We want a six-axis arc welding robot in the catalogue, sold to small fabrication shops and welding schools. It comes complete on its own pedestal, with wire feeder, torch and seam tracker. These customers weld short runs of frames on tables about 800 mm high and have no robot engineer, so it has to arrive nearly ready to use. Figure on 200 a year, at a middle price: a shop will pay for a good weld, but not for a car-plant machine.

It should carry 6 kg and reach 1,950 mm from its waist axis to the wrist centre. The waist has to swing 150° to each side, and the torch must go right round a pipe in one pass. I'd like at least 140°/s on the big axes, 250°/s at the wrist and ±0.1 mm repeatability. Welding is 300 A at 60% duty. The torch cable is 28 mm thick with a 38 mm coupling, and it must not snag on fixtures or whip about when the torch turns. Wire comes on standard 300 mm spools with a 50 mm hub. Dust, spatter and the odd splash are normal, so IP54. Supply is 220 V and 3 kW. The controller cabinet, power source and turntable are separate machines.

What bolts to the floor has to fit in 600 mm square, and the whole thing should stay under 350 kg, because it goes in with a shop crane. We're machine builders with a jobbing foundry nearby. There's no money for hard dies at this number, and assembly is two fitters at a bench, so nothing should need a special press line or a third pair of hands.

# The design

**What the work asks of the arm**

The hard case is the arm stretched level with 6 kg on the flange. I allow the tool 12 N m about the wrist's bend axis, so a full 6 kg may sit 12/(6 × 9.81) = 0.20 m ahead of it. With estimated link masses of 25, 32, 20 and 3 kg, the shoulder holds (25 × 0.37 + 32 × 0.78 + 20 × 1.45 + 3 × 1.8 + 6 × 2.0) × 9.81 = about 790 N m. The elbow holds about 260 N m. The waist lifts nothing, but has to turn about 130 kg m².

**Proportions and the serial arm**

The shoulder stands 165 mm ahead of the waist axis and 430 mm above the base. The lower arm is 730 mm long. The forearm's axis lies 200 mm above the elbow, and the wrist centre is 1,035 mm along it. Stretched, that gives 165 + 730 + √(200² + 1,035²) = 1,949 mm.

A parallel link would let the elbow's motor and reducer sit at the shoulder. They weigh 13.3 kg, so it would save 13.3 × 9.81 × 0.73 = 95 N m, a tenth of what the shoulder drive gives. For that it adds rods and bearings and limits how far the arm folds. I keep the plain serial arm.

A 600 mm pedestal puts the shoulder 1,030 mm above the floor, 230 mm over the table.

**Keeping the torch cable out of the fixtures**

A cable clipped outside the forearm allows a slim, solid wrist, but it wraps round the wrist when the torch circles a pipe, and it meets every clamp on the way. So the cable runs through the arm. The forearm holds a fixed sleeve of 51 mm bore, the tool flange is bored 50 mm, and the wrist's two ears stand 46 mm apart, so the 38 mm coupling passes everywhere. A rotary coupling at the feeder lets the cable turn freely.

The feeder sits behind the elbow, in line with that bore. On the floor it would spare the shoulder about 5 × 9.81 × 0.7 = 34 N m, but the wire would then be pushed up the whole arm through moving bends. The feeder is at welding potential, so it stands on a laminate sheet with insulating bushes.

**Twisting seven lines at the waist**

Power, signals, gas and welding current rise through a 56 mm tube in the waist. If they turned inside the base, only the 214 mm from its mounting face to the top of the cable guard would take the swing: 150°/0.214 m = 700°/m, where robot cable bears 360°/m. Instead they hang in free loops inside the pedestal's 220 mm square column and rise about 0.6 m. At the full 165° that is 275°/m. The price is that the arm needs this hollow pedestal, or a pit as deep.

**Six drives**

All motors are servos with brakes and absolute encoders.

- Waist: 3 kW, a 22 to 68 gear pair and a hollow cycloidal reducer, 113.6 to 1 in all. It gives 790 N m rated and 2,370 peak, which brings the stretched arm to 160°/s in 130 × 2.79/2,370 = 0.15 s, the motor's own rotor left out.
- Shoulder: 3 kW through 121 to 1, 920 N m for the 790 needed. Eight M12 screws at 68 kN hold 8 × 68 × 0.15 × 60 = 4,900 N m by friction, against a peak of 2,770.
- Elbow: 1 kW through 153 to 1, 385 N m for 260.
- Forearm roll: 400 W, a 50 to 1 strain wave unit and a 36 to 60 gear pair, 41 N m for the 13 or so that tool and wrist bring when the wrist is bent sideways. A split pinion takes out the play: four springs of 94 N at 26 mm give 9.8 N m, or 16 N m at the joint, more than that load.
- Bend: 100 W, belt and strain wave unit, 80 to 1, 19 N m. Tool and wrist need about 13.
- Twist: 100 W, belt, three spur gears and a 45 to 1 hypoid pair, 8.5 N m for the 6 allowed.

The last two motors lie across the fork above the torch cable. Driving the wrist from the elbow would need two more long tubes nested round the cable, and a thicker forearm. With this layout, bending the wrist also twists the torch a little, which the controller has to correct.

**Iron below the shoulder, aluminium above**

No axis lifts the base and turret, so they are ductile iron. Lower arm, elbow and fork are A356 aluminium. All five are sand castings, since 200 a year won't carry dies. That asks for 1.5° of draft, 3 mm of stock on machined faces, openings that support the cores, and feet or holes to grip them by.

The lower arm is a closed box about 120 × 67 mm at its waist with 8 mm walls. Even the shoulder's full 2,770 N m there gives about 40 N/mm², and A356-T6 yields at about 165. Fatigue at the slots beside the hubs has still to be worked out.

The forearm is turned from thick tube, and the wrist housing is milled from a block. Shafts are turned C45 with ground seats. Gears are hobbed and case hardened. Brackets, the connector box's lid and the spool holder's plates are laser-cut steel, bent or welded where needed; the elbow's lid and the belt covers are aluminium, and gaskets are cut from 1 mm rubber. The cable guard and sleeve guide are turned acetal, so no line rubs on the upper edge of the waist's tube or on the front edge of the forearm's sleeve.

**Stops that give**

The waist's lug meets a soft 25 mm steel pin 140 mm from the axis. The stalled motor puts 17 kN on it: 17,000 × 29/1,534 = 320 N/mm², near the yield point of C45, and it stays all but straight. At full speed it bends, and is then renewed. Shoulder and elbow have polyurethane buffers with 6.7 mm of stroke.

**Leads along the arm**

The harness is clamped at both ends of the lower arm and flexes in a loop at each joint. The wrist leads lie slack between the fixed sleeve and the turning forearm. The tracker's lead has a spring coil between the fork's tines, which pays out as the torch turns.

**Building and servicing it**

At the works, the pedestal is bolted down first. Turret, waist reducer and base are joined upside down, and the lines are drawn through. This unit is lowered by crane while its loops go down the column. Motors, shoulder reducer and lower arm follow, then the elbow as a bench-built unit. Wrist, fork and forearm are also joined on the bench, and slide into the elbow together. A 6 mm pin holds the split pinion's teeth in line until they mesh, and comes out through a grease port. Feeder, torch and spool holder go on last.

Belts and wrist plugs lie under two covers. The encoder battery comes out with its own hatch, and has two cells, so the counts survive a change. Each joint has reamed holes for a zeroing gauge.

**Check against the brief**

- Reach: 1,949 mm, missed by 1 mm. Before release the lower arm has to grow to 731 mm, which gives 165 + 731 + 1,054 = 1,950 mm. For that, the casting's skin and cores have to be fitted anew to the upper hub.
- Payload: met for a compact 6 kg, centred on the flange's axis within 89 mm of its face (204 − 115). A tool as long as the torch has to be lighter; torch and tracker weigh about 2.3 kg.
- Waist swing: met, ±165°. Torch round a pipe: met for the turn itself, ±360°; which pipes the arm can get round depends on their size and place.
- Speed: the gearing gives 160°/s on the big axes and 300°/s or more at the wrist. All six motors then run above their rated 3,000 rpm (4,170 at most, of 5,000), where full rated torque can't be counted on, so these speeds with 6 kg on the stretched arm are to be tested.
- Repeatability: to be tested. The lowest natural frequency is estimated at only 7 Hz, so hard stops will need settling time.
- Welding current: the cable (95 mm²) bears 350 A at 60%, and the torch is a 350 A type; its duty at 300 A and the feeder's own rating are to be confirmed.
- Torch cable: missed at one place, the rest to be tested. Forearm and wrist guard it, but between them it bows out below the fork, where a tall fixture can still touch it. Before release the fork needs a smooth guard round that bow. Its room for the cable, which sinks lower as the torch tips up, and for the torch folded back under the fork must still be checked. The tracker's thin lead runs outside and winds round the wrist, so it can snag too; its path and its coil's stretch over the full ±360° are still to be worked out.
- Wire: met, a 50 mm hub for 300 mm spools.
- Table height: met. With the flange pointing down, the wrist centre is 115 + 292 + 112 × cos 34° = 500 mm above the nozzle's mouth, and with that mouth just over the table the arm still reaches about 1,930 mm.
- Floor area: met, 500 mm square.
- Mass: met on estimate, 300 kg.
- Nearly ready to use: to be tested; anchoring, wiring and a zero check remain for the customer.
- IP54: to be tested.
- 3 kW supply: missed at full effort. Lifting the stretched arm with shoulder and elbow both at 140°/s takes (790 + 260) × 2.44/0.8 = 3,200 W, before losses in motors and drives. The controller needs a store for such peaks, or a power limit that slows them.
- Volume: met with sand castings and no dies. Two-fitter assembly: to be tested on the first arm.
- Price: not costed; that needs quotes for castings and bought units before release.

Two weak spots remain. The shoulder's buffers are meant to hold a stalled motor, 2,770/0.09 = 31 kN on one, but the arm's weight adds to that, and their load limit has yet to be checked. They can't absorb the arm at full speed; that rests on the controller's limits and the brake. If those fail, the arm can strike someone, so before release the shoulder needs stops that catch it at full speed with 6 kg on the flange. The elbow's buffers must be calculated for the same case. And the 26 mm harness bends to an estimated 89 mm in the shoulder loop, just under the 3.5 diameters (91 mm) that it should have. How long that loop must be, and where it then runs over the shoulder's whole swing, has still to be worked out. The model doesn't have any of these changes yet: it still has the 730 mm lower arm, no guard round the cable's bow at the fork, only the present buffers at the shoulder, and the tight harness loop.

design.py (build123d, millimetres) builds the pieces and their assembly, and ends with product, the parts list, where each made piece names the folder of its shop programs. Its other words: bodies: what moves as one, the first standing still; joins: how the copies of a body hold; joints: a tree, each at 0 in the pose drawn; couples: gears, screws, belts and cables; cables: drawn only; order: each copy with the way it comes from, and how far; show: about six seconds of the product at work; stands: false if it is held, hung or bolted down; mounted: what a wall, door or bench holds; yearly: how many are made in a year; spec: the ratings, loads, sizes and flows of such a product; drives: what moves each axis; tools: tool points with their payload; tolerances: datums, sizes and fits that matter, by piece. Part 1 of 6:

FILE: design.py
"""Six-axis arc welding robot with a hollow wrist, 1,950 mm reach, on its pedestal, with wire feeder, torch and seam tracker."""

import functools
import math
from bisect import bisect
from itertools import accumulate
from types import SimpleNamespace as Sizes

from build123d import *

# In each link x is forward, y to the robot's left and z up, as with the arm upright and the forearm level.
# Across an axis, places are given as (y, z) for X, (x, z) for Y and (x, y) for Z.
# An outline is the list of circles (u, v, radius) that it wraps, anticlockwise; a hollow corner has a negative radius.


def polar(radius, angle, at=(0, 0)):
    return at[0] + radius * math.cos(math.radians(angle)), at[1] + radius * math.sin(math.radians(angle))


def circle_of(diameter, count, start=0, at=(0, 0)):
    return [polar(diameter / 2, start + 360 * k / count, at) for k in range(count)]


def grid_of(across, along, at=(0, 0)):
    return [(at[0] + i * across / 2, at[1] + k * along / 2) for i, k in ((-1, -1), (1, -1), (1, 1), (-1, 1))]


def around(places, at):
    return [(at[0] + u, at[1] + v) for u, v in places]


def rounds(corners):
    """An outline from its corners (u, v, radius)."""
    circles = []
    for before, (u, v, r), after in zip(corners[-1:] + corners, corners, corners[1:] + corners):
        a, b = (Vector(p[0] - u, p[1] - v).normalized() for p in (before, after))
        centre = Vector(u, v) + (a + b).normalized() * (r / math.sin(math.radians(a.get_angle(b)) / 2))
        circles.append((centre.X, centre.Y, math.copysign(r, b.cross(a).Z)))
    return circles


def oblong(u0, u1, v0, v1, r):
    return rounds([(u0, v0, r), (u1, v0, r), (u1, v1, r), (u0, v1, r)])


def square(size, r, at=(0, 0)):
    return [(*p, r) for p in grid_of(size - 2 * r, size - 2 * r, at)]


def disc(diameter, at=(0, 0)):
    return [(*at, diameter / 2)]


def grown(circles, by):
    return [(u, v, r + by) for u, v, r in circles]


def swung(circles, angle, at=(0, 0)):
    """An outline turned anticlockwise about the origin, which then moves to at."""
    return [(*polar(math.hypot(u, v), math.degrees(math.atan2(v, u)) + angle, at), r) for u, v, r in circles]


def ring(outer, inner, start, end, edge=0):
    """The profile of a plain ring, or of a pin if inner is 0."""
    broken = (edge,) if edge else ()
    bore = broken if inner else ()
    return [(inner, start, *bore), (outer, start, *broken), (outer, end, *broken), (inner, end, *bore)]


def belt_span(length, small, large):
    """Centre distance of two 3 mm pitch pulleys with these teeth, in a belt of that length."""
    run = length - 3 * (small + large) / 2
    return (run + math.sqrt(run ** 2 - 2 * (3 * (large - small) / math.pi) ** 2)) / 4


def meshing(angle, gear, mate, turned=0):
    """How far a mate that lies at this angle is turned to mesh with the gear."""
    return angle + 180 - 180 / mate.teeth + (angle - turned) * gear.teeth / mate.teeth


# ---------------------------------------------------------------- axes
PEDESTAL = 600
SHOULDER = (165, 430)  # J2, ahead of J1 and above the mounting face
ARM_LENGTH = 730
ELBOW_RISE = 200  # J4 above J3
FOREARM_LENGTH = 1035
FLANGE_FACE = 115  # ahead of J5
POSE = dict(J1=0, J2=10, J3=29, J4=0, J5=15, J6=0)
RANGE = dict(J1=(-165, 165), J2=(-80, 135), J3=(-155, 81), J4=(-180, 180), J5=(-130, 130), J6=(-360, 360))
OVERRUN = 3  # degrees from the ends of J2's and J3's ranges to their hard stops

# ---------------------------------------------------------------- shop sizes
STOCK = 3  # on the machined faces of castings
DRAFT = 1.5
PRINT = 25  # length of core prints
LEAD = 0.5  # lead-in chamfer
BURR = 0.3  # long cut edges are broken by so much; on the castings it is milled but not drawn
PLAY = 0.04  # of a spigot in its bore
TIGHT = 0.06  # of the hypoid ring on the tool flange
SNUG = 0.01  # under size (M7), on the seats of outer rings
GASKET_T, GASKET_GAP = 1, 0.85  # rubber sheet, free and squeezed
PARALLEL_KEY_B = 3  # width
PARALLEL_KEY_H = 3  # height
PARALLEL_KEY_L = 10  # length over the round ends
PARALLEL_KEY_CHAMFER = 0.2  # chamfer of the long edges
KEY = Sizes(wide=PARALLEL_KEY_B, high=PARALLEL_KEY_H, long=PARALLEL_KEY_L, floor=2.2, hub=5.4)  # DIN 6885 A, of the size that the servos' 8 mm shafts have; both keyways' floors count from the axis
PITCH = {3: 0.5, 4: 0.7, 5: 0.8, 6: 1, 8: 1.25, 10: 1.5, 12: 1.75, 16: 2}
CLEAR = {3: 3.4, 4: 4.5, 5: 5.5, 6: 6.6, 8: 9, 10: 11, 12: 13.5, 16: 18}
HEAD = {3: 5.5, 4: 7, 5: 8.5, 6: 10, 8: 13, 10: 16, 12: 18, 16: 24}  # ISO 4762
HEX_KEY = {3: 2.5, 4: 3, 5: 4, 6: 5, 8: 6, 10: 8, 12: 10, 16: 14}
WASHER = {6: (6.4, 12, 1.6), 10: (10.5, 20, 2), 12: (13, 24, 2.5), 16: (17, 30, 3)}  # ISO 7089
COUNTERBORE = {3: 6.5, 4: 8, 5: 10, 6: 11, 8: 15, 10: 18, 12: 20}
CARRIER_DOWEL, CASE_DOWEL, TUBE_DOWEL, WRIST_DOWEL = (10, 24), (8, 20), (6, 16), (4, 10)  # diameter and length; they clock each link to the next
# Spigots centre the big reducers and the torch, so their dowels are diamond pins: their lands lie along the screw circle, and leave 0.12 of room toward the axis and away from it.
DIAMOND_PLAY, DIAMOND_GRIP = 0.05, 0.025  # of the head and of the shank (s6), each in an H7 hole
DIAMOND_LAND, DIAMOND_RELIEF = 0.2, 0.65  # width of a land and across the relieved sides, as parts of the diameter
# Each axis has a reamed hole on either side of its joint. In the upright pose one gauge pin passes both (J1, J2, J3, J5), or a gauge with two pins bridges them (J4, J6).
ZERO_PIN, SMALL_ZERO_PIN = 6, 4

# ---------------------------------------------------------------- bought units (insides
# Servo motors: flange, its thickness, pilot, screw circle and size, body and cap, shaft with its collar, key and end thread, power and encoder sockets.
MOTOR_130 = Sizes(flange=130, t=12, pilot=(110, 5), pcd=145, m=8, body=138, cap=(86, 40), shaft=(22, 45), collar=9, key=(6, 2.5), end=6, sockets=(40, 16))
MOTOR_80 = Sizes(flange=80, t=8, pilot=(70, 3), pcd=90, m=6, body=142, cap=(66, 30), shaft=(19, 35), collar=4, key=(6, 2.5), end=6, sockets=(23, 16))
MOTOR_60 = Sizes(flange=60, t=7, pilot=(50, 3), pcd=70, m=5, body=96, cap=(52, 26), shaft=(14, 30), collar=4, key=(5, 2), end=5, sockets=(16, 16))
MOTOR_40 = Sizes(flange=40, t=5, pilot=(30, 2.5), pcd=46, m=4, body=80, cap=(34, 18), shaft=(8, 25), collar=3, key=(KEY.wide, 1.2), end=None, sockets=(8, 8))
# Cycloidal reducers: flange and its screws, spigot, carrier and its screws.
J1_REDUCER = Sizes(od=250, flange=(36, 60), pcd=232, count=12, m=10, body=210, case=(5, 68), carrier=(170, 66), bore=64, inner_pcd=130, inner_m=12, sleeve=(100, 41, 80), o_ring=100)
J2_REDUCER = Sizes(od=222, pcd=204, spigot=190, carrier=160, inner_pcd=120, inner_m=12, hub=36, motor=MOTOR_130, motor_y=22, o_ring=80)
J3_REDUCER = Sizes(od=190, pcd=175, spigot=160, carrier=136, inner_pcd=100, inner_m=10, hub=32, motor=MOTOR_80, motor_y=14, o_ring=75)
REDUCER_SEAT, REDUCER_FLANGE, REDUCER_DEPTH, REDUCER_NOSE, REDUCER_OUT = -38, 18, 26, 26, 32  # J2 and J3, along y
INPUT_END = 24  # of their input gears, from the seat
O_RING, O_RING_DEPTH = 2.5, 2  # cord, and its room; each ring lies inside its ring of screws
PLUG_THREAD, PLUG_PITCH, PLUG_LENGTH = 8, 1, 8  # grease plugs, DIN 906
BELT_PITCH, BELT_LAND = 3, 0.38
GREASE_WAY, CARRIER_WAYS = 6, [(0, -26), (0, 26)]  # grease passes through each carrier, from the inlet on one side of a reducer to the outlets on the other
BUFFER = Sizes(long=52, wide=30, corner=8, t=14, seat=4, pitch=28)  # polyurethane on a steel plate, struck square on its face; it can give 6.7 before the button heads are met
BUFFER_SCREWS = [(0, -BUFFER.pitch / 2), (0, BUFFER.pitch / 2)]
CLIP_BAND, CLIP_WIDTH, CLIP_REACH = 2.5, 15, 9  # cushioned clamps; the screw stands so far beside the cable

# ---------------------------------------------------------------- pedestal
FLOOR_PLATE, FLOOR_CORNER, PLATE_T, ANCHOR_GRID, ANCHOR_HOLE = 500, 10, 20, 430, 22
ANCHORS = grid_of(ANCHOR_GRID, ANCHOR_GRID)
COLUMN, COLUMN_WALL, COLUMN_R = 220, 8, 16
LOOP_OPENING, LOOP_OPENING_EDGE = square(190, 12), 6  # the lines of J1 hang through the top plate into the column
FLOOR_EARTH = (60, 150)
COLUMN_DRAIN = (10, 7)  # diameter and height; what runs down the tube of J1 leaves here

# ---------------------------------------------------------------- base
BASE_SIZE, BASE_CORNER, FOOT_T, FOOT_SEAT = 370, 25, 22, 20
BASE_HOLES = grid_of(320, 320)
BASE_DOWELS = [(170, -132), (170, 132)]  # a round dowel, and a diamond pin whose lands lie across the line between them
BASE_DOWEL, BASE_DOWEL_ZONE = (12, 24), 0.06  # diameter and length; position tolerance of their holes
LIFTING_HOLES = grid_of(210, 346)  # M10
BASE_D, BASE_TOP, BASE_ROOM = 338, 149, 312
RIB_SIDE = 28  # of the two gussets at each foot, from its diagonal
RIB_ROWS = [(18, 224, 9), (34, 209, 8.4), (60, 192, 7.6), (95, 177, 6.6), (140, 165, 5.4)]  # level, reach, half width
DATUM_PADS, DATUM_PAD, DATUM_THREAD = (-62, 62), (13, 52), 37  # places on each side; radius, height; level of the M8 in each
BOX_REAR, BOX_HALF, BOX_TOP = -280, 122, 136
FOOTPRINT = rounds([(BASE_SIZE / 2, -BASE_SIZE / 2, BASE_CORNER), (BASE_SIZE / 2, BASE_SIZE / 2, BASE_CORNER), (-BASE_SIZE / 2, BASE_SIZE / 2, BASE_CORNER), (-BASE_SIZE / 2, BOX_HALF + 2, 2),
                    (BOX_REAR, BOX_HALF + 2, 0.5), (BOX_REAR, -BOX_HALF - 2, 0.5), (-BASE_SIZE / 2, -BOX_HALF - 2, 2), (-BASE_SIZE / 2, -BASE_SIZE / 2, BASE_CORNER)])
PANEL_FACE = rounds([(-BOX_HALF - 1.7, 0, 0.5), (BOX_HALF + 1.7, 0, 0.5), (BOX_HALF - 2, BOX_TOP, 3), (2 - BOX_HALF, BOX_TOP, 3)])
BOX_ROOM = oblong(-108, 108, 10, 122, 8)
BULKHEAD, BULKHEAD_WINDOW = (-198, -185), oblong(-94, 62, 25, 61, 6)  # shuts the connector box off from the room under the deck, which the tube of J1 drains into
ENTRY_FRAME, FRAME_SEAT, FRAME_T = oblong(-105, 73, 12, 74, 8), BULKHEAD[0] + STOCK, 17  # seals and grips each cable in the bulkhead
FRAME_SCREWS = [(y, z) for y in (-86, -16, 54) for z in (18, 68)]
# The frame grips only when the two screws on its top are tightened, so the cables slide through it as the wired panel goes on. Those screws and every terminal are reached under the box's lid.
GRIP_SCREWS, FRAME_TOP, GRIP_THREAD = [(-205, -72), (-205, 40)], 74, 11
BOX_LID, BOX_OPENING = (rounds([(rear, -half, 8), (front, -half, 8), (front, -notch, 4), (inner, -notch, 11), (inner, notch, 11), (front, notch, 4), (front, half, 8), (rear, half, 8)])
                        for rear, front, half, notch, inner in ((-278, -186, 100, 19, -205), (-266, -199, 88, 29, -215)))  # both are notched round the pad for J1's zero
BOX_LID_SEAT, BOX_LID_SCREWS = 141, [*((-272, y) for y in (-90, 0, 90)), *((-192.5, y) for y in (-90, -32, 32, 90))]
HARNESS_D, WELD_CABLE_D, BIG_LEAD_D, ELBOW_LEAD_D, LEAD_D, THIN_LEAD_D = 26, 18, 11, 8, 6, 4.5
FRAME_CABLES = {"welding": ((-81, 37), WELD_CABLE_D), "gas": ((-66, 56), LEAD_D), "J1 encoder": ((-36, 48), LEAD_D), "J1": ((-22, 42), BIG_LEAD_D),
                "harness": ((8, 40), HARNESS_D), "J2": ((40, 44), BIG_LEAD_D), "J2 encoder": ((54, 44), LEAD_D)}
# Each line runs down the column's rear left corner, turns in a free loop, and rises straight into the tube of J1.
# For each: how far forward it turns down, the corners of its loop (falling, rising), and its place under the tube's mouth
J1_LOOPS = {"welding": (-52, (-96, 50), (27, -96), (11, -15, 48)), "gas": (-79, (-95, 16), (-8, -72), (-5, -23, 53)),
            "J1 encoder": (-70, (-57, 26), (6, -47), (-9, -18, 52)), "J1": (-68, (-75, 54), (19, -37), (-12, -7, 46)), "harness": (-58, (-91, 101), (66, -55), (3, 5, 37)),
            "J2": (-58, (-46, 81), (87, -24), (22, -3, 57)), "J2 encoder": (-72, (-19, 87), (39, 29), (-10, 22, 49))}
LOOP_FOOT, LOOP_BEND = PLATE_T + 40 - PEDESTAL, 95  # the loops' lowest level, above the drain; radius over the top plate's edge
DECK = (64, 78)
DECK_BOSS, DECK_UNDER, CARRIER_SEAT = 190, 62, 82
J1_CARRIER_SCREWS = circle_of(J1_REDUCER.inner_pcd, 8, 22.5)
J1_CASE_SCREWS = circle_of(J1_REDUCER.pcd, J1_REDUCER.count, 15)
J1_CARRIER_DOWEL, J1_CASE_DOWEL = (-J1_REDUCER.inner_pcd / 2, 0), (J1_REDUCER.pcd / 2, 0)
J1_INLET, J1_INLET_RISER = (0, sum(DECK) / 2), (42, 0)  # grease is led along the deck from the base's front, and up under the carrier
J1_INLET_FACE, J1_INLET_THREAD, J1_INLET_RIB = BASE_D / 2 - 1.5, 10, oblong(60, BASE_D / 2, -11, 11, 4)
# The J1 stop is a soft steel pin that gives. The stalled motor's 17 kN leave it straight (320 N/mm2). The stretched arm at full speed with its load and rotor brings 570 J,
# which bend it by about 25 degrees at 49 kN at most; the turret's lug then bears 260 N/mm2, and J1 stands by 174 degrees. A bent pin is renewed.
J1_STOP, J1_STOP_SEAT, STOP_PIN, STOP_PIN_DEPTH = (-140, 0), 99, (25, 74), 33
STOP_BOSS, STOP_BOSS_UNDER = oblong(-175, -118, -36, 36, 14), 57
STOP_PIN_BLANK = ring(STOP_PIN[0] + 0.05, 0, 0, STOP_PIN[1], 1)  # a press fit, as nothing else keeps it in
J1_ZERO, J1_ZERO_PAD = (-186, 0), (26, BASE_TOP - 1)  # its pad on the base: diameter, top
PANEL = oblong(-120, 120, 1, 131, 6)
PANEL_T, PANEL_IN = 4, BOX_REAR - GASKET_GAP
PANEL_OUT = PANEL_IN - PANEL_T
PANEL_SCREWS = [(y, z) for y in (-113.5, 113.5) for z in (14, 66, 118)]
SOCKET_AT, SOCKET_SIZE = (12, 38), (144, 44, 28)  # heavy-duty connector, size 24B
SOCKET_WINDOW = [(*at, 2) for at in grid_of(108, 31, SOCKET_AT)]
SOCKET_GRID = (130, 32)
SOCKET_SCREWS = grid_of(*SOCKET_GRID, SOCKET_AT)
WELD_SOCKET_AT, GAS_SOCKET_AT, EARTH_AT = (-86, 38), (-86, 92), (94, 92)
BOARD_AT, BOARD_SIZE, BOARD_T, BOARD_GAP = (4, 96), (110, 44), 1.6, 8  # it comes out with its hatch, for a new cell
HATCH, HATCH_WINDOW = ([(*at, r) for at in grid_of(*grid, BOARD_AT)] for grid, r in (((126, 52), 5), ((108, 42), 2)))
HATCH_SCREWS, HATCH_IN = grid_of(124, 36, BOARD_AT), PANEL_OUT - GASKET_GAP
BOARD_CORNER, BOARD_HOLE, BOARD_PLUG = 2, 3.2, (42, -2)
CELL_HOLDERS, HOLDER_PEGS, PEG_HOLE = [(-38, 10), (-38, -10)], [(2.75, 6), (49.25, -6)], 2.64  # Keystone 2460
BOARD_HOLES = grid_of(BOARD_SIZE[0] - 10, BOARD_SIZE[1] - 10)
BOARD_POSTS = around(BOARD_HOLES, BOARD_AT)
PANEL_HOLES = [(PANEL_SCREWS, CLEAR[5]), ([WELD_SOCKET_AT], 24), ([GAS_SOCKET_AT], 14), ([EARTH_AT], CLEAR[6])]
RATING_PLATE, RATING_CORNER, RATING_AT = (72, 76, 0.8), 3, (-232, 72)
TUBE_D, TUBE_BORE, TUBE_SPIGOT_D, TUBE_TOP = 60, 56, 62, 200
TUBE_SCREWS = circle_of(78, 4, 45)
CABLE_TUBE = [(TUBE_BORE, DECK_UNDER - 5, -6), (92, DECK_UNDER - 5, LEAD), (92, DECK_UNDER), (TUBE_SPIGOT_D - PLAY, DECK_UNDER), (TUBE_SPIGOT_D - PLAY, CARRIER_SEAT - 2, LEAD),
              (TUBE_D, CARRIER_SEAT - 2), (TUBE_D, TUBE_TOP, 0.8), (TUBE_BORE, TUBE_TOP, 0.8)]

# ---------------------------------------------------------------- J1 gears
GEAR_SEAT = CARRIER_SEAT + J1_REDUCER.sleeve[2]
J1_GEAR = Sizes(module=2, teeth=68, backlash=0.1, start=GEAR_SEAT, end=GEAR_SEAT + 16)
J1_PINION = Sizes(module=2, teeth=22, backlash=0.1, start=GEAR_SEAT - 1, end=GEAR_SEAT + 17)
J1_MOTOR_AT, J1_MOTOR_SEAT = (-(J1_GEAR.teeth + J1_PINION.teeth), 0), 209
J1_BEARING, J1_BEARING_Z, J1_SEAL = (70, 90, 10), 180, (TUBE_D, 75, 8)
J1_SEAL_SEAT = J1_BEARING_Z + J1_BEARING[2] + 1 + J1_SEAL[2]
# The reducer locates the centre gear, so the outer ring, a light fit, finds its own place: the shoulder stands off it, and is relieved over the inner ring.
J1_SHOULDER, J1_RELIEF = J1_BEARING_Z + J1_BEARING[2] + 0.5, (85, 1)
J1_GEAR_SCREWS, J1_GEAR_SPIGOT, J1_GEAR_D = circle_of(86, 6), 72, J1_GEAR.module * (J1_GEAR.teeth + 2)
CENTRE_GEAR = [(TUBE_D + 3, GEAR_SEAT - 4), (J1_GEAR_SPIGOT - PLAY, GEAR_SEAT - 4, LEAD), (J1_GEAR_SPIGOT - PLAY, GEAR_SEAT), (J1_GEAR_D, GEAR_SEAT), (J1_GEAR_D, J1_GEAR.end), (75, J1_GEAR.end, 1),
               (75, J1_BEARING_Z), (J1_BEARING[0], J1_BEARING_Z), (J1_BEARING[0], J1_BEARING_Z + 9, LEAD), (TUBE_D + 3, J1_BEARING_Z + 9)]
J1_PINION_TOP = J1_MOTOR_SEAT - 9
J1_PINION_BLANK = [(22, J1_PINION.start, LEAD), (48, J1_PINION.start), (48, J1_PINION.end), (36, J1_PINION.end, 1), (36, J1_PINION_TOP, LEAD), (22, J1_PINION_TOP, LEAD)]
KEYWAY_TO = 13.8
# An acetal bell mouth turns with the turret, and keeps the cables off the tube's rim. The J1 motor's flange overhangs its cut-away rear, and so locks it in.
GUARD_SEAT, GUARD_BORE, GUARD_D, GUARD_TOP, GUARD_FLAT = 63, 54, 78, J1_MOTOR_SEAT + 5, J1_MOTOR_AT[0] + MOTOR_130.flange / 2 + 0.5
CABLE_GUARD = [(GUARD_BORE, TUBE_TOP + 1, -1.5), (GUARD_SEAT + 0.1, TUBE_TOP + 1, 1), (GUARD_SEAT + 0.1, J1_MOTOR_SEAT), (GUARD_D, J1_MOTOR_SEAT), (GUARD_D, GUARD_TOP, -2.5), (GUARD_BORE, GUARD_TOP, -9)]

# ---------------------------------------------------------------- turret
DISC_D, DISC = 346, (154, 176)
# level, rear, front, right, left, fullness, parting
TURRET_ROWS = [(165, -162, 162, -161, 161, 2, 0), (200, -171, 174, -156, 156, 2.2, 0), (240, -168, 194, -136, 148, 2.5, 0), (275, -130, 216, -104, 137, 2.7, 0),
               (310, -78, 238, -66, 126, (2.9, 3.3), 0), (350, -22, 260, -46, 113, (3.2, 4.5), 0), (390, 22, 278, -38, 100, (3.4, 5), 0), (550, 45, 285, -36, 88, (3.4, 5), 0)]
CHEEK_R, TURRET_WALL, TURRET_FLOOR = 120, 9, 168
CASE_SEAT, CASE_BOSS = CARRIER_SEAT + J1_REDUCER.flange[1], 252
GEAR_ROOM, GEAR_ROOF, PINION_ROOM = 176, 182, 58
PINION_FLOOR, PINION_SCREW_ROOM = J1_PINION.start - 4, 18  # the seat of the case's O-ring runs on unbroken below this floor
SEAT_POCKET = oblong(-156, -130, -38, 38, 10)  # cores out the J1 motor's seat from below
J2_BOSS = 234
J2_SEAT_D = J2_BOSS + 4  # the reducer's seat, which is milled into the shell's flank
J2_WINDOW = [(*SHOULDER, 102), (132, 300, 41)]
J1_WELL, J1_SLOT = [(-121, -36, 40), (-32, -36, 40), (-38, 42, 44), (-121, 36, 40)], oblong(-215, -120, -34, 34, 10)
J1_SILL, J1_SILL_TOP = oblong(-215, -120, -66, 66, 6), 228  # the shell ends square behind the motor
CABLE_PORT, CABLE_PORT_D, CABLE_PORT_OUT = (-30, 226), 72, -158
PORT_CLIP = (-70, 254)  # on an ear of the port's rim; holds the J1 leads
EYES, EYE_SEAT, EYE_BOSS = [(-80, -108), (-80, 108)], 293, 46  # places, seat, and the depth of the boss under it
LUG_STRIKE, LUG_FOOT, J1_LUG_SPAN = J1_STOP_SEAT + 29, J1_STOP_SEAT + 6, (122, 152)
# The lug strikes the stop pin in the base near its top; its bevelled toe keeps it from riding over the bent pin
J1_LUG = [(0, LUG_FOOT + 5, 5), (14, LUG_STRIKE, 4), (14, DISC[0] + 4, 4), (-14, DISC[0] + 4, 4), (-14, LUG_STRIKE, 4)]
CHUCKING_LUGS = [oblong(x - 10, x + 10, -25, 25, 4) for x in (-112, 112)]  # cast on, and milled off
CHUCKING_FOOT = LUG_FOOT - 5
STOP_AT, STOP_SEAT = (-104, 90), 91  # the buffers of J2, on both flanks of the arm; 2770 N m put 31 kN on one
J2_STRIKE, J2_LUG_SPAN, J2_LUG_END = STOP_SEAT + BUFFER.t, (STOP_AT[1] - 28, STOP_AT[1] + 28), STOP_AT[0] - BUFFER.wide / 2
J2_LUGS = [swung(oblong(-J2_STRIKE - 75, -J2_STRIKE, *J2_LUG_SPAN, 5), OVERRUN - RANGE["J2"][0], SHOULDER), swung(oblong(J2_STRIKE, J2_STRIKE + 36, *J2_LUG_SPAN, 5), -OVERRUN - RANGE["J2"][1], SHOULDER)]
J2_LUG_POCKET = swung(oblong(-J2_STRIKE - 90, -J2_STRIKE - 16, J2_LUG_SPAN[0] + 14, J2_LUG_SPAN[1] - 14, 6), OVERRUN - RANGE["J2"][0], SHOULDER)  # leaves two ears under the rear lug's face
J2_ZERO, J2_ZERO_LUG = (0, 130), (REDUCER_SEAT - STOCK, 4)  # from J2; its lug on the cheek
LUG_THREADS = [at[:2] for at in swung([(-J2_STRIKE - down, v, 0) for down in (30, 60) for v in (J2_LUG_SPAN[0] + 7, J2_LUG_SPAN[1] - 7)], OVERRUN - RANGE["J2"][0], SHOULDER)]  # in both ears
CHEEK_BOSS, CHEEK_BOSS_FACE = [(*polar(CHEEK_R - 14, 128, SHOULDER), 16), (*polar(CHEEK_R + 6, 128, SHOULDER), 8)], -28  # at the cheek's upper rear
J2_INLET = polar(75, 90, SHOULDER)  # of grease, beside the motor
SPOOL_PAD, SPOOL_SEAT, SPOOL_SCREWS = oblong(-60, 40, 184, 236, 10), 160, [(-12, 210), (25, 210)]
HARNESS_PAD, HARNESS_SEAT, HARNESS_SCREWS = oblong(42, 88, 180, 212, 8), -153, [(54, 194), (76, 194)]
J1_DRAIN, J1_DRAIN_SEAT = (0, 161), DISC_D / 2 - 5  # on the left
J1_OUTLET = polar(43.5, 116)  # it opens above the centre bearing, so grease fills past gears and bearing to the seal's lip before it runs out
J1_SEAT, J1_SEAT_FRONT = oblong(-157, -9, -67, 67, 24), -11  # milled for the motor, the cable guard and the outlet; where its cast pad ends
LEAD_LEDGE, LEAD_CLIP = oblong(-194, -144, -33, 33, 11), (-168, -20)  # behind the J1 motor
J2_CLIP = (130, 332)  # holds the J2 leads, inside the motor's window
CLIP_BOSS, J1_ZERO_TAB = oblong(-180, -160, 188, J1_MOTOR_SEAT + STOCK, 3), oblong(-197, -160, DISC[0], 170, 3)
J1_MOTOR_SCREWS = circle_of(MOTOR_130.pcd, 4, 45, J1_MOTOR_AT)
J2_MOTOR_SCREWS = circle_of(MOTOR_130.pcd, 4, 45, SHOULDER)
J2_CASE_SCREWS = circle_of(J2_REDUCER.pcd, 16, 11.25, SHOULDER)

# ---------------------------------------------------------------- lower arm
# level, inner and outer side (to the right), rear, front, fullness, parting
ARM_ROWS = [(-103, 71, 138, -103, 103, 3.2, 0), (55, 72, 152, -98, 98, 3.6, 0), (120, 77, 163, -85, 85, 4, 0), (220, 94, 171, -69, 69, 4.5, 0), (380, 104, 171, -60, 60, 5, 0),
            (540, 96, 163, -60, 60, 5, 0), (640, 79, 144, -71, 71, 4.3, 0), (ARM_LENGTH + 84, 71, 128, -84, 84, 3.5, 0)]
ARM_WALL, ARM_ROOM = 8, (112, 646)
HUB_FACE, CARRIER_FACE = REDUCER_SEAT - REDUCER_OUT + STOCK, REDUCER_SEAT - REDUCER_OUT
HUB_FLOOR, HUB_SEAT = -92, -90
J3_AT = (0, ARM_LENGTH)
HUBS = [((0, 0), 184, 146, (0, 165, 23)), (J3_AT, 156, 124, (0, 590, 22))]  # place, boss, recess, and the tip where the harness enters
CORE_HOLES, CORE_HOLE_D = [(0, 215), (0, 560)], 30
J2_CARRIER_SCREWS = circle_of(J2_REDUCER.inner_pcd, 8, 22.5)
J3_CARRIER_SCREWS = circle_of(J3_REDUCER.inner_pcd, 8, 22.5, J3_AT)
GREASE_PORTS = [(0, hub + z) for hub in (0, ARM_LENGTH) for z in (-28, 28)]  # outlets
STOP_PAD = [(*at, BUFFER.corner) for at in grid_of(BUFFER.wide - 2 * BUFFER.corner, BUFFER.long - 2 * BUFFER.corner, STOP_AT)]
STOP_SCREWS = around(BUFFER_SCREWS, STOP_AT)
HORN_RADIUS, HORN_SEAT = 117, 20  # the buffers of J3, on both sides of a solid horn; 1030 N m put 8.8 kN on one, and 25 N/mm2 into the horn's root
HORN_AT = (-70, ARM_LENGTH + HORN_RADIUS)
HORN = rounds([(y, ARM_LENGTH + z, r) for y, z, r in ((-126, 56, 4), (-72, 56, 4), (-72, 100, 4), (-44, 100, 4), (-44, 133, 4), (-100, 133, 6))])
HORN_SCREWS = around([at[::-1] for at in BUFFER_SCREWS], HORN_AT)
J3_ZERO, J3_ZERO_SEAT = (0, -126), -70  # from J3; its pad on the arm
HUB_PAD, HUB_PAD_SEAT, HUB_PAD_HOLES = oblong(-121, -101, -14, 28, 4), -103, [(-111, -5), (-111, 19)]  # on the rear of the lower hub
HUB_SPOT, HUB_SPOT_SEAT = (-104, ARM_LENGTH - 8), -81  # on the rear of the upper hub
ARM_CLIPS, ARM_CLIP_SEAT = [(-18, 260), (-18, 530)], -178
CLIP_PLATE, CLIP_PLATE_T, CLIP_PLATE_CLIP = oblong(-27, 27, -11, 33, 4), 4, 22  # from its screws toward the nearer hub; the welding cable's clip stands so far along
CLIP_PLATE_SCREWS = [(ARM_CLIPS[0][0], 0), (-ARM_CLIPS[0][0], 0)]
ARM_PLATE_SCREWS = [screw for _, z in ARM_CLIPS for screw in around(CLIP_PLATE_SCREWS, (0, z))]
# The harness is clamped on the rim of each hub. Between the clamps it runs straight and still, clear of the slots' edges, and each loop flexes over a hub.
HARNESS_CLIPS, HARNESS_CLIP_SEAT = [(-CLIP_REACH - HARNESS_D / 2, z) for z in (94, 657)], -117
CLIP_PAD_CAST = ARM_CLIP_SEAT - 5.5  # the pads are cast taller, to be gripped by
ARM_FEET = [((-98, -80), -139), ((ARM_LENGTH + 64, ARM_LENGTH + 79), -131)]  # cast on as tall, to be gripped under both hubs, and milled off to these levels

# ---------------------------------------------------------------- elbow
J4_AT = (0, ELBOW_RISE)
DRUM, DRUM_END, DRUM_LEFT = [(0, 0, 98), (70, 88, 12), (-88, 88, 12)], [(0, 0, 82), (62, 82, 12), (-84, 82, 12)], 84
DRUM_POCKET, MOTOR_POCKET = rounds([(-75, 30, 6), (-18, 83, 6), (-84, 83, 6)]), 132
DECK_PAD, FEEDER_SEAT, DECK_SCREWS = (-88, 24, -30, 30), 101, grid_of(84, 30, (-30, -3))
WEB, WEB_SIDES = [(10, -6, 88), (128, -8, 40), (190, 120, 22), (135, 130, 14), (80, 128, -36), (40, 80, 12)], (-38, 52)
WEB_ROOM = [(132, -6, 24), (178, 90, 14), (128, 86, 12)]
J3_STRIKE, J3_LUG_SPAN, J3_LUG_END = HORN_SEAT + BUFFER.t, (HORN_RADIUS - BUFFER.wide / 2, HORN_RADIUS + BUFFER.wide / 2), -65
J3_LUGS = [swung(oblong(-2 * J3_STRIKE, -J3_STRIKE, *J3_LUG_SPAN, 5), RANGE["J3"][1] + OVERRUN), swung(oblong(J3_STRIKE, 2 * J3_STRIKE, *J3_LUG_SPAN, 5), RANGE["J3"][0] - OVERRUN)]
J3_INLET = (0, 50)  # of grease, beside the motor
DRUM_PAD, DRUM_PAD_SEAT, DRUM_PAD_HOLES = oblong(-104, -76, 10, 30, 3), -100, [(24, 20), (48, 20)]
DRUM_CORNER = (-80, 78)  # a thread in the drum's upper rear corner, on the arm's side
BOX_CLIP, BOX_CLIP_SEAT = (172, -84), 272  # holds the tracker's lead
J3_CASE_SCREWS = circle_of(J3_REDUCER.pcd, 16, 11.25)
J3_MOTOR_SCREWS = circle_of(MOTOR_80.pcd, 4, 45)
BARREL_REAR, BARREL_FRONT, BARREL_D = 120, 226, 180
BARREL = [(0, 100), (166, 100), (168, 188), (BARREL_D, 198), (BARREL_D, 240), (0, 240)]
JUNCTION_BOX, BOX_FRONT = [(-122, 180, 16), (0, 176, 16), (0, 260, 16), (-122, 256, 16)], 214
HARNESS_ENTRY, ENTRY_D, ENTRY_SEAT, ENTRY_DEPTH, ENTRY_LENGTH, ENTRY_GRID = (174, 218), 40, -135, 11, 40, (42, 42)

# ---------------------------------------------------------------- J4
# The pinion is a scissor gear: springs turn its thin ring against the far flanks with 9.8 N m, which is 16 N m at J4, where 12 are allowed. So the mesh has no play.
# The ring goes on one tooth back, where its pins pass 1.5 clear of the free springs. A pin spanner in its two holes winds it until the teeth are in line,
# and a service pin (pull dowel ISO 8735) through the pinion holds it so. With the forearm in mesh, that pin is drawn out through the grease port in front of it.
J4_GEAR = Sizes(module=2, teeth=60, backlash=0.05, start=169, end=194)
J4_PINION = Sizes(module=2, teeth=36, backlash=0.05, start=175, end=195)
J4_SCISSOR = Sizes(module=2, teeth=36, backlash=0.05, start=168.5, end=J4_PINION.start - 0.1)
SCISSOR_SPRING = Sizes(wire=1.3, outer=7, coils=5, free=15, fitted=12, count=4, radius=26)  # 94 N each
SCISSOR_PIN, SCISSOR_HUB, SPRING_POCKET, SCISSOR_WIND = (5, 16), 44, 7.4, 360 / J4_PINION.teeth
SPRING_ENDS = (-9.6, -9.6 + SCISSOR_SPRING.fitted)
SPRING_AT = (SCISSOR_SPRING.radius, J4_PINION.start + SPRING_POCKET - SCISSOR_SPRING.outer / 2)
SCISSOR_PIN_AT = (SCISSOR_SPRING.radius + 0.5, SPRING_ENDS[1] + SCISSOR_PIN[0] / 2)
SCISSOR_PIN_ENTRY = swung([(*SCISSOR_PIN_AT, 0)], SCISSOR_WIND)[0]
SPRING_SLOT = [(SCISSOR_SPRING.radius, v, SPRING_POCKET / 2) for v in (SPRING_ENDS[0] + math.sqrt(SPRING_POCKET ** 2 - SCISSOR_SPRING.outer ** 2) / 2, SCISSOR_PIN_ENTRY[1])]
SPRING_ANGLES = [360 * k / SCISSOR_SPRING.count for k in range(SCISSOR_SPRING.count)]
SCISSOR_TWIST = math.degrees((J4_GEAR.backlash + J4_PINION.backlash) / (J4_PINION.module * J4_PINION.teeth / 2))  # of the ring against the pinion
SCISSOR_PINS = [swung([(*SCISSOR_PIN_AT, 0)], angle - SCISSOR_TWIST)[0][:2] for angle in SPRING_ANGLES]
J4_DRIVE_ANGLE = -25
J4_DRIVE_AT = polar(J4_GEAR.teeth + J4_PINION.teeth, J4_DRIVE_ANGLE, J4_AT)
J4_PINION_TURN = meshing(J4_DRIVE_ANGLE, J4_GEAR, J4_PINION) - SCISSOR_TWIST / 2
SERVICE_PIN, SERVICE_CIRCLE, SERVICE_ANGLE = 6, 55, 225
SERVICE_HOLES = circle_of(SERVICE_CIRCLE, 2, SERVICE_ANGLE)  # both in the ring, the first in the pinion
TOOTH_LEAD = 1.5  # on the tooth ends that meet first
LOBE, LOBE_FRONT = [(0, 109, 8), (*J4_DRIVE_AT, 54), (0, 235, 6)], 213
CABLE_ROOM, BOX_SPACE = [(0, 200, 40), (-10, 246, 10), (-112, 244, 12), (-112, 190, 12)], oblong(-124, -78, 178, 256, 12)
J4_WALL, J4_ROOM = (148, 164), 132
FRONT_PORT_SEAT, FRONT_PORTS = J4_PINION.end + 6 + PLUG_LENGTH, [polar(SERVICE_CIRCLE / 2, J4_PINION_TURN + SERVICE_ANGLE, J4_DRIVE_AT), (-104, 192)]  # grease outlet, and the junction box's drain; the fixture's bolts pass through both
J4_GREASE_PORTS = [("+Z", ELBOW_RISE + 83, (180, 0)), ("+X", FRONT_PORT_SEAT, FRONT_PORTS[0])]  # side, seat, place
J4_BEARING, J4_BEARING_X = (100, 150, 20), 204
J4_REAR_SEAL, J4_FRONT_SEAL = (80, 100, 10), (120, 140, 10)
# Strain wave units: flange, its screws, body, bore, output and its screws, input bore and hub; lengths count from the flange's seat.
J4_UNIT = Sizes(od=96, t=10, pcd=87, count=8, body=(78, 38), bore=54, output=42, boss=14, inner_pcd=34, inner_m=5, shaft=14, hub=(-20, 6), motor=MOTOR_60)
J4_UNIT_SCREWS = circle_of(J4_UNIT.pcd, J4_UNIT.count, 22.5)
J4_PINION_SCREWS = circle_of(J4_UNIT.inner_pcd, 6)
J4_PINION_SEAT = BARREL_REAR + J4_UNIT.output
PINION_SCREW_SEAT = J4_PINION_SEAT + 24
J4_PINION_BLANK = [(16, J4_PINION_SEAT - 3), (20 - PLAY, J4_PINION_SEAT - 3, LEAD), (20 - PLAY, J4_PINION_SEAT), (SCISSOR_HUB - PLAY, J4_PINION_SEAT, LEAD), (SCISSOR_HUB - PLAY, J4_PINION.start),
                   (76, J4_PINION.start), (76, J4_PINION.end, TOOTH_LEAD), (16, J4_PINION.end)]
SCISSOR_BLANK = [(SCISSOR_HUB, J4_PINION_SEAT + 0.1, LEAD), (64, J4_PINION_SEAT + 0.1, LEAD), (64, J4_SCISSOR.start), (76, J4_SCISSOR.start), (76, J4_SCISSOR.end, LEAD), (SCISSOR_HUB, J4_SCISSOR.end, LEAD)]
SCISSOR_PIN_SEAT = J4_PINION.start + SCISSOR_SPRING.outer - SCISSOR_PIN[1]
J4_GEAR_SCREWS = circle_of(90, 8, 22.5)
J4_GEAR_RECESS, J4_GEAR_SCREW_SEAT = 102, J4_GEAR.start + 6  # one turned recess takes the heads of all its screws
J4_GEAR_BLANK = [(80, J4_GEAR_SCREW_SEAT, LEAD), (J4_GEAR_RECESS, J4_GEAR_SCREW_SEAT, 1), (J4_GEAR_RECESS, J4_GEAR.start, LEAD), (124, J4_GEAR.start, TOOTH_LEAD), (124, J4_GEAR.end),
                 (112, J4_GEAR.end, 1), (112, J4_BEARING_X, LEAD), (80, J4_BEARING_X, LEAD)]
ADAPTER_T, ADAPTER_SEAT = 14, BARREL_REAR - J4_UNIT.t
ADAPTER_FLOOR = ADAPTER_SEAT - ADAPTER_T + MOTOR_60.pilot[1] + O_RING_DEPTH
ADAPTER = [(MOTOR_60.pilot[0], ADAPTER_SEAT - ADAPTER_T, LEAD), (J4_UNIT.od, ADAPTER_SEAT - ADAPTER_T, 1), (J4_UNIT.od, ADAPTER_SEAT), (J4_UNIT.bore - PLAY, ADAPTER_SEAT),
           (J4_UNIT.bore - PLAY, ADAPTER_SEAT + 2, LEAD), (40, ADAPTER_SEAT + 2), (40, ADAPTER_FLOOR), (MOTOR_60.pilot[0], ADAPTER_FLOOR)]
J4_MOTOR_SCREWS = circle_of(MOTOR_60.pcd, 4, 45)
J4_FLANGE, TUBE_FLANGE_D, TUBE_SPIGOT = (241, 253), 148, 96
TUBE_SCREW_RING, TUBE_DOWEL_AT = circle_of(128, 6), (0, -63)
SHAFT_SCREWS, SHAFT_SCREW_SEAT = circle_of(133, 6, 20) + circle_of(133, 6, 40), J4_FLANGE[0] + 6.5  # they go in from the flange's rear, before the retainer
J4_ZERO, J4_ZERO_SEAT = (214, sum(J4_FLANGE) / 2), ELBOW_RISE + BARREL_D / 2 - 1.5  # along the top of the barrel and of the flange
J4_SHAFT = [(70, 150, 2), (80 - PLAY, 150, 1), (80 - PLAY, J4_BEARING_X), (100, J4_BEARING_X, LEAD), (100, J4_BEARING_X + 20), (116, J4_BEARING_X + 20), (116, BARREL_FRONT),
            (120, BARREL_FRONT, 1), (120, J4_FLANGE[0]), (TUBE_FLANGE_D, J4_FLANGE[0], LEAD), (TUBE_FLANGE_D, J4_FLANGE[1], LEAD), (TUBE_SPIGOT, J4_FLANGE[1], LEAD), (TUBE_SPIGOT, 232), (70, 222)]
J4_RETAINER_FACE, J4_RETAINER_SCREWS = 240, circle_of(165, 8, 22.5)
J4_RETAINER = [(134, J4_BEARING_X + 20), (150 - PLAY, J4_BEARING_X + 20, LEAD), (150 - PLAY, BARREL_FRONT), (BARREL_D, BARREL_FRONT, LEAD), (BARREL_D, J4_RETAINER_FACE, 1),
               (140, J4_RETAINER_FACE, LEAD), (140, J4_RETAINER_FACE - 10), (134, J4_RETAINER_FACE - 10)]
LID_T, LID_SCREWS = 6, [(8, 147), (20, 255), (-55, 266), (-128, 262), (-128, 174), (-58, 156)]
LID = [(*LID_SCREWS[0], 8), (*J4_AT, 46), *((*at, 8) for at in LID_SCREWS[1:])]
LID_IN, LID_OPENING = BARREL_REAR - GASKET_GAP, grown(CABLE_ROOM, 0.5)
LID_GLANDS, GLAND_D, GLAND_LEADS = [(-100, 236), (-100, 198)], 25, 5  # the leads lie so far to each side of the middle
GLAND_FLANGE, GLAND_FLANGE_T, GLAND_SCREWS = 34, 3, grid_of(26, 26)
LID_GLAND_SCREWS = [screw for at in LID_GLANDS for screw in around(GLAND_SCREWS, at)]
SLEEVE, SLEEVE_SPAN, SLEEVE_NOSE = (55, 51), (BARREL_REAR - LID_T - 7, 590), (52, 5)  # its nose leads it through seal and guide
INNER_SLEEVE = [(SLEEVE[1], SLEEVE_SPAN[0]), (SLEEVE[0], SLEEVE_SPAN[0], LEAD), (SLEEVE[0], SLEEVE_SPAN[1] - SLEEVE_NOSE[1]), (SLEEVE_NOSE[0], SLEEVE_SPAN[1]), (SLEEVE[1], SLEEVE_SPAN[1])]
SLEEVE_HOLE = 63  # for the grommet that carries its rear end; the lid slides off it
LID_HOLES = [([J4_AT], SLEEVE_HOLE), (LID_SCREWS, CLEAR[5]), (LID_GLANDS, GLAND_D + 0.3)]

# ---------------------------------------------------------------- forearm
FORK_ROOT, ROOT_D, TUBE_ROOM = 522, 142, 84
TUBE_SEAT = FORK_ROOT - 12  # under the heads of the fork's screws
DRIVER_WAY = (14, 124)  # diameter and depth; these screws and their driver go straight through the rear flange
TUBE_BLANK = [(TUBE_ROOM, J4_FLANGE[1] - 4), (TUBE_SPIGOT - 2 * PLAY, J4_FLANGE[1] - 4, LEAD), (TUBE_SPIGOT - 2 * PLAY, J4_FLANGE[1]), (TUBE_FLANGE_D, J4_FLANGE[1], LEAD), (TUBE_FLANGE_D, TUBE_SEAT - 2),
              (ROOT_D, TUBE_SEAT - 2), (ROOT_D, FORK_ROOT, LEAD), (TUBE_SPIGOT - 2 * PLAY, FORK_ROOT), (TUBE_SPIGOT - 2 * PLAY, FORK_ROOT + 4, LEAD), (TUBE_ROOM, FORK_ROOT + 4)]
TUBE_WAIST = [(TUBE_FLANGE_D + 2, 293, 1), (134, 301, 2), (115, 358, 250), (101, 445, 400), (108, TUBE_SEAT, 3),
              (ROOT_D - 2 * BURR, TUBE_SEAT, 0.5), (ROOT_D - 2 * BURR + 8, TUBE_SEAT + 4, 1)]  # diameter, x, radius
J5_AT = (FOREARM_LENGTH, 0)
FORK_SIDE = [(545, -54, 8), (598, -16, 50), (790, -228, -225), (*J5_AT, 48), (700, -400, 500), (604, 54, 40), (545, 52, 8)]
FORK_TAPER = [(0, 530), (ROOT_D - 2, 530), (ROOT_D - 2, 545), (260, 612), (260, 1100), (0, 1100)]
FORK_HALF, TINE_INSIDE, CAST_GAP = 74, 63, 3  # the wrist keeps that gap from every face of the fork that stays as cast
FORK_GAP = [(850, 0, 32), (925, 40 - TINE_INSIDE, 40), (1100, 40 - TINE_INSIDE, 40), (1100, TINE_INSIDE - 40, 40), (925, TINE_INSIDE - 40, 40)]
TORCH_CHANNEL, CHANNEL_START = oblong(-58, 58, -110, 26, 24), 598
MOTOR_BAY, BAY_HALF = [(600, 44, 10), (792, 44, 10), (792, 70, 10), (700, 82, 10), (600, 74, 10)], 56
WIRE_WAY = [(548, 42, 10), (604, 54, 12), (562, 48, 12)]
# The wrist motors are plugged in under the right cover: the forearm's leads come out of the bay by the rear window, and the motors' tails by the front one.
LEAD_WINDOWS = [oblong(614, 638, 36, 80, 8), oblong(684, 704, 36, 80, 8)]
WRIST_CONNECTOR, WRIST_CONNECTORS = Sizes(long=32, wide=20, high=15, socket=18, seat=11, leads=10), [(644, 69), (644, 47)]  # of J5 and J6, at their rear ends
CONNECTOR_SCREWS = [(6, 0), (14, 0)]
SLEEVE_SEAL, SLEEVE_SEAL_X = (SLEEVE[0], 68, 8), 572
GUIDE_X, GUIDE_WIDTH = SLEEVE_SEAL_X + SLEEVE_SEAL[2], 13  # carries and stops the inner sleeve's front end
SLEEVE_GUIDE = [(SLEEVE[0] + 0.4, 0, 1.5), (SLEEVE_SEAL[1] - 0.2, 0, 1), (SLEEVE_SEAL[1] - 0.2, GUIDE_WIDTH, 1), (50, GUIDE_WIDTH, 1), (50, GUIDE_WIDTH - 2.5), (SLEEVE[0] + 0.4, GUIDE_WIDTH - 2.5)]
FORK_CLIP, FORK_CLIP_SEAT = (706, -12), 98  # holds the tracker's lead
LEAD_COIL = Sizes(d=50, turns=6, pitch=7, start=852, at=(0, 42))  # the retractile part of that lead, between the tines
FORK_TOOLING = {"-Y": (648, 58), "+Y": (772, 58)}  # it is bolted to its fixture by a hole in each wall of the motor bay
COVER = [(622, -30, 22), (790, -228, -228), (*J5_AT, 45), (700, -400, 497), (622, 70, 22)]
COVER_FACE, COVER_OUT, COVER_EDGE, COVER_RIM, COVER_WALL, COVER_SEAT = FORK_HALF + GASKET_GAP, 94.5, 10, 10, 3, 90
COVER_SCREWS = [(605, -20), (605, 60), (690, -17.5), (720, 91.5), (860, -4.5), (860, 71.5), (985, -30.5), (945, 58)]

# ---------------------------------------------------------------- wrist drives; levels count from the middle of the fork, outward
BELT_LEVEL, BELT_WIDTH, MOTOR_RISE = 84.75, 9, 58
KEY_LEVEL = BELT_LEVEL - 0.5  # every pulley is keyed: 1.5 N m at most, of 1.7 allowed in reversing; its set screw only keeps it from sliding
J5_BELT = Sizes(length=648, motor=20, driven=32, side="-Y")
J6_BELT = Sizes(length=822, motor=24, driven=24, side="+Y")
for belt in (J5_BELT, J6_BELT):
    belt.span = belt_span(belt.length, belt.motor, belt.driven)
    belt.at = (FOREARM_LENGTH - math.sqrt(belt.span ** 2 - MOTOR_RISE ** 2), MOTOR_RISE)
MOTOR_PLATE, PLATE_SEAT, PLATE_SCREWS, PLATE_TRAVEL = (82, 46, 4), 64, (62, 28), 8
PLATE_CORNER, PLATE_BORE = 5, MOTOR_40.pilot[0] + 0.2
WRIST_MOTOR_SCREWS = circle_of(MOTOR_40.pcd, 4, 45)
SMALL_BEARING, PILOT_BEARING, EAR_BEARING = (8, 16, 5), (6, 15, 5), (25, 37, 7)  # 688, 696 and 6805
J5_UNIT = Sizes(od=79, t=8, pcd=71, count=6, body=(63, 24), bore=46, output=27, boss=10, inner_pcd=24, inner_m=4, shaft=8, hub=(-6, 8), motor=None)
J5_SEAT, J5_BOSS, J5_COLLAR = 54, (83, 32), (92, 46)  # diameter at the cover's face, and inner end; the collar leaves a wall of 5.5 round the reducer's flange
J5_UNIT_SCREWS = circle_of(J5_UNIT.pcd, J5_UNIT.count, 30)
J5_OUTPUT_SCREWS = circle_of(J5_UNIT.inner_pcd, 6)
J5_OUTPUT_DOWEL, J5_ZERO = (0, 18), polar(40, 50)
CAP_SEAT, HUB_END, SHAFT_END = J5_SEAT + J5_UNIT.t, 78.5, 90.5
# The J5 shaft runs in the cap and in the wrist's right ear, 50 apart, with the wave generator between. A belt pull of 90 N puts 108 N on the cap's bearing: 10,000 h at full speed.
CAP_BEARING_Y, PILOT_BEARING_Y, J5_FLOAT = 72, 21.5, 0.2
PILOT_SHOULDER = PILOT_BEARING_Y + PILOT_BEARING[2] + J5_FLOAT
SMALL_SEAT = SMALL_BEARING[1] - SNUG
J5_CAP = [(17, CAP_SEAT - 1, 0.3), (J5_UNIT.bore - PLAY, CAP_SEAT - 1, 0.3), (J5_UNIT.bore - PLAY, CAP_SEAT), (J5_UNIT.od, CAP_SEAT), (J5_UNIT.od, CAP_SEAT + 4, 0.3), (24, CAP_SEAT + 4),
          (24, HUB_END, 0.3), (14, HUB_END), (14, CAP_BEARING_Y + SMALL_BEARING[2]), (SMALL_SEAT, CAP_BEARING_Y + SMALL_BEARING[2]), (SMALL_SEAT, CAP_BEARING_Y - 0.5), (17, CAP_BEARING_Y - 1.5)]
J5_SHAFT = [(0, PILOT_BEARING_Y), (PILOT_BEARING[0], PILOT_BEARING_Y, LEAD), (PILOT_BEARING[0], PILOT_SHOULDER), (7.8, PILOT_SHOULDER), (7.8, 45), (8 + 0.02, 46), (8 + 0.02, 60),
            (10, 60), (10, CAP_BEARING_Y), (8, CAP_BEARING_Y), (8, SHAFT_END, 0.3), (0, SHAFT_END)]
J6_SEAT, J6_SLEEVE_SCREWS = 69, circle_of(41, 4, 45)
EAR_BEARING_Y = 53
EAR_SEAT = EAR_BEARING[0] - 0.02  # ground; the ear bearing is J5's floating one, and the sleeve slides into it by hand
J6_SLEEVE = [(SMALL_SEAT, EAR_BEARING_Y, 0.3), (EAR_SEAT, EAR_BEARING_Y, 0.3), (EAR_SEAT, EAR_BEARING_Y + 7), (28, EAR_BEARING_Y + 7), (28, TINE_INSIDE), (32 - PLAY, TINE_INSIDE, LEAD), (32 - PLAY, J6_SEAT), (50, J6_SEAT), (50, J6_SEAT + 4, 0.3), (24, J6_SEAT + 4),
             (24, HUB_END, 0.3), (SMALL_SEAT, HUB_END, 0.3), (SMALL_SEAT, HUB_END - 5), (14, HUB_END - 5), (14, EAR_BEARING_Y + 5), (SMALL_SEAT, EAR_BEARING_Y + 5)]

# ---------------------------------------------------------------- wrist
WRIST_D, WRIST_REAR, WRIST_FRONT = 104, 45, 92
WRIST_BLOCK, WRIST_BODY, RIGHT_EAR_AT = ((-31, -53, -53), (93, 53, 53)), [(0, 0, WRIST_D / 2), (44, -18, 8), (44, 38, 8)], (-18, -29)
BEHIND_EARS = [(WRIST_REAR + 1, -56, 2), (WRIST_FRONT, -56, 2), (WRIST_FRONT, 56, 2), (WRIST_REAR + 1, 56, 2)]
RIGHT_EAR = [(0, 0, 30), (WRIST_REAR - 7.5, -43, -6.5), *BEHIND_EARS, (WRIST_REAR - 7.5, 43, -6.5)]
EAR_INSIDE, EAR_FACE, GEAR_FLOOR, GEAR_COVER_T = 28, 52, 45, 8  # the ears stand 46 apart, for the torch cable's 38 mm coupling to pass
SMALL_GEAR = Sizes(module=1, teeth=18, backlash=0.06, start=GEAR_FLOOR + 0.5, end=EAR_FACE - 0.5)
IDLER = Sizes(module=1, teeth=46, backlash=0.06, start=GEAR_FLOOR + 0.5, end=EAR_FACE - 0.5)
TRAIN_ANGLE, TRAIN_STEP = 20, (SMALL_GEAR.teeth + IDLER.teeth) / 2
IDLER_AT, HYPOID_AT = polar(TRAIN_STEP, TRAIN_ANGLE), polar(2 * TRAIN_STEP, TRAIN_ANGLE)
# The hypoid pinion runs in two angular contact bearings, back to back. At 25 N m the nearer takes 0.85 kN across and 0.9 kN along, of 2.6 kN static.
PINION_BEARING, PINION_NUT = (10, 26, 8), (18, 4, 0.75)  # 7000A; KM0: diameter, height, pitch
PINION_SHOULDER, PINION_SEAT, GEAR_COVER_OUT = GEAR_FLOOR - PINION_BEARING[2], PINION_BEARING[1] - SNUG, EAR_FACE + GEAR_COVER_T
PINION_END = GEAR_COVER_OUT + PINION_NUT[1]
PINION_SPACER, SPACER_OPENING = ring(PINION_BEARING[1] - 0.1, 22, GEAR_FLOOR, EAR_FACE), 7.5  # between the outer rings; it is open toward the idler
COVER_BOSS, COVER_BOSS_TOP = 31, PINION_END + 2
BOSS_SWING = [polar(2 * TRAIN_STEP, TRAIN_ANGLE - end - math.copysign(OVERRUN, end)) for end in RANGE["J5"]]
BOSS_RELIEF = [(*BOSS_SWING[1], 19.5), (0, 0, 83), (*BOSS_SWING[0], 19.5), (0, 0, -44)]  # inside the left tine
GEAR_POCKET = [(0, 0, 11.5), (*IDLER_AT, 25), (*HYPOID_AT, 12.5), (*IDLER_AT, 25)]
LEFT_EAR = [(0, 0, 27), (*IDLER_AT, 33), (*HYPOID_AT, 24), (*IDLER_AT, 33)]
LEFT_EAR_CUT = [LEFT_EAR[0], (WRIST_REAR - 7.5, -29, -6.5), *BEHIND_EARS, (WRIST_REAR - 7.5, 51, -6.5), LEFT_EAR[1]]
GEAR_COVER_SCREWS = [polar(22.8, TRAIN_ANGLE + 180), polar(19.5, TRAIN_ANGLE, HYPOID_AT), *circle_of(58, 2, TRAIN_ANGLE + 90, IDLER_AT)]
GEAR_COVER_DOWEL = polar(18.5, TRAIN_ANGLE - 90, HYPOID_AT)
J6_INPUT = [(0, SMALL_GEAR.start), (20, SMALL_GEAR.start), (20, SMALL_GEAR.end), (10, SMALL_GEAR.end, 1), (10, EAR_BEARING_Y), (8, EAR_BEARING_Y), (8, SHAFT_END, 0.3), (0, SHAFT_END)]
IDLER_BLANK = [(14, IDLER.start), (48, IDLER.start), (48, IDLER.end), (SMALL_SEAT, IDLER.end, 0.3), (SMALL_SEAT, IDLER.start + 0.5), (14, IDLER.start + 0.5)]
IDLER_PIN = [(0, GEAR_FLOOR - 8), (8 + 0.02, GEAR_FLOOR - 8, 0.3), (8 + 0.02, GEAR_FLOOR), (10, GEAR_FLOOR), (10, GEAR_FLOOR + 1), (8, GEAR_FLOOR + 1), (8, EAR_FACE - 1), (8 - PLAY, EAR_FACE - 0.5),
             (8 - PLAY, EAR_FACE + 3.5, 0.3), (0, EAR_FACE + 3.5)]
J6_GEAR_BLANK = [(10 - 0.02, GEAR_FLOOR, 0.2), (13.5, GEAR_FLOOR), (13.5, SMALL_GEAR.start), (20, SMALL_GEAR.start), (20, SMALL_GEAR.end), (13.5, SMALL_GEAR.end), (13.5, EAR_FACE), (10 - 0.02, EAR_FACE, 0.2)]
J6_BEARING, J6_BEARING_X = (70, 86, 8), 82
J6_REAR_SEAL, J6_FRONT_SEAL = (55, 63, 5), (75, 85, 5)
HYPOID_RING, HYPOID_HEAD = (76, 60, 65.6), (10, 23)  # outside, bore and tooth face; head and its tip
J6_RETAINER_FACE, J6_RETAINER_SCREWS = 100, circle_of(95, 6, 30)
J6_RETAINER = [(80, J6_BEARING_X + 8), (86 - PLAY, J6_BEARING_X + 8, 0.3), (86 - PLAY, WRIST_FRONT), (WRIST_D, WRIST_FRONT, 0.3), (WRIST_D, J6_RETAINER_FACE, LEAD),
               (85, J6_RETAINER_FACE, 0.3), (85, J6_RETAINER_FACE - 5), (80, J6_RETAINER_FACE - 5)]
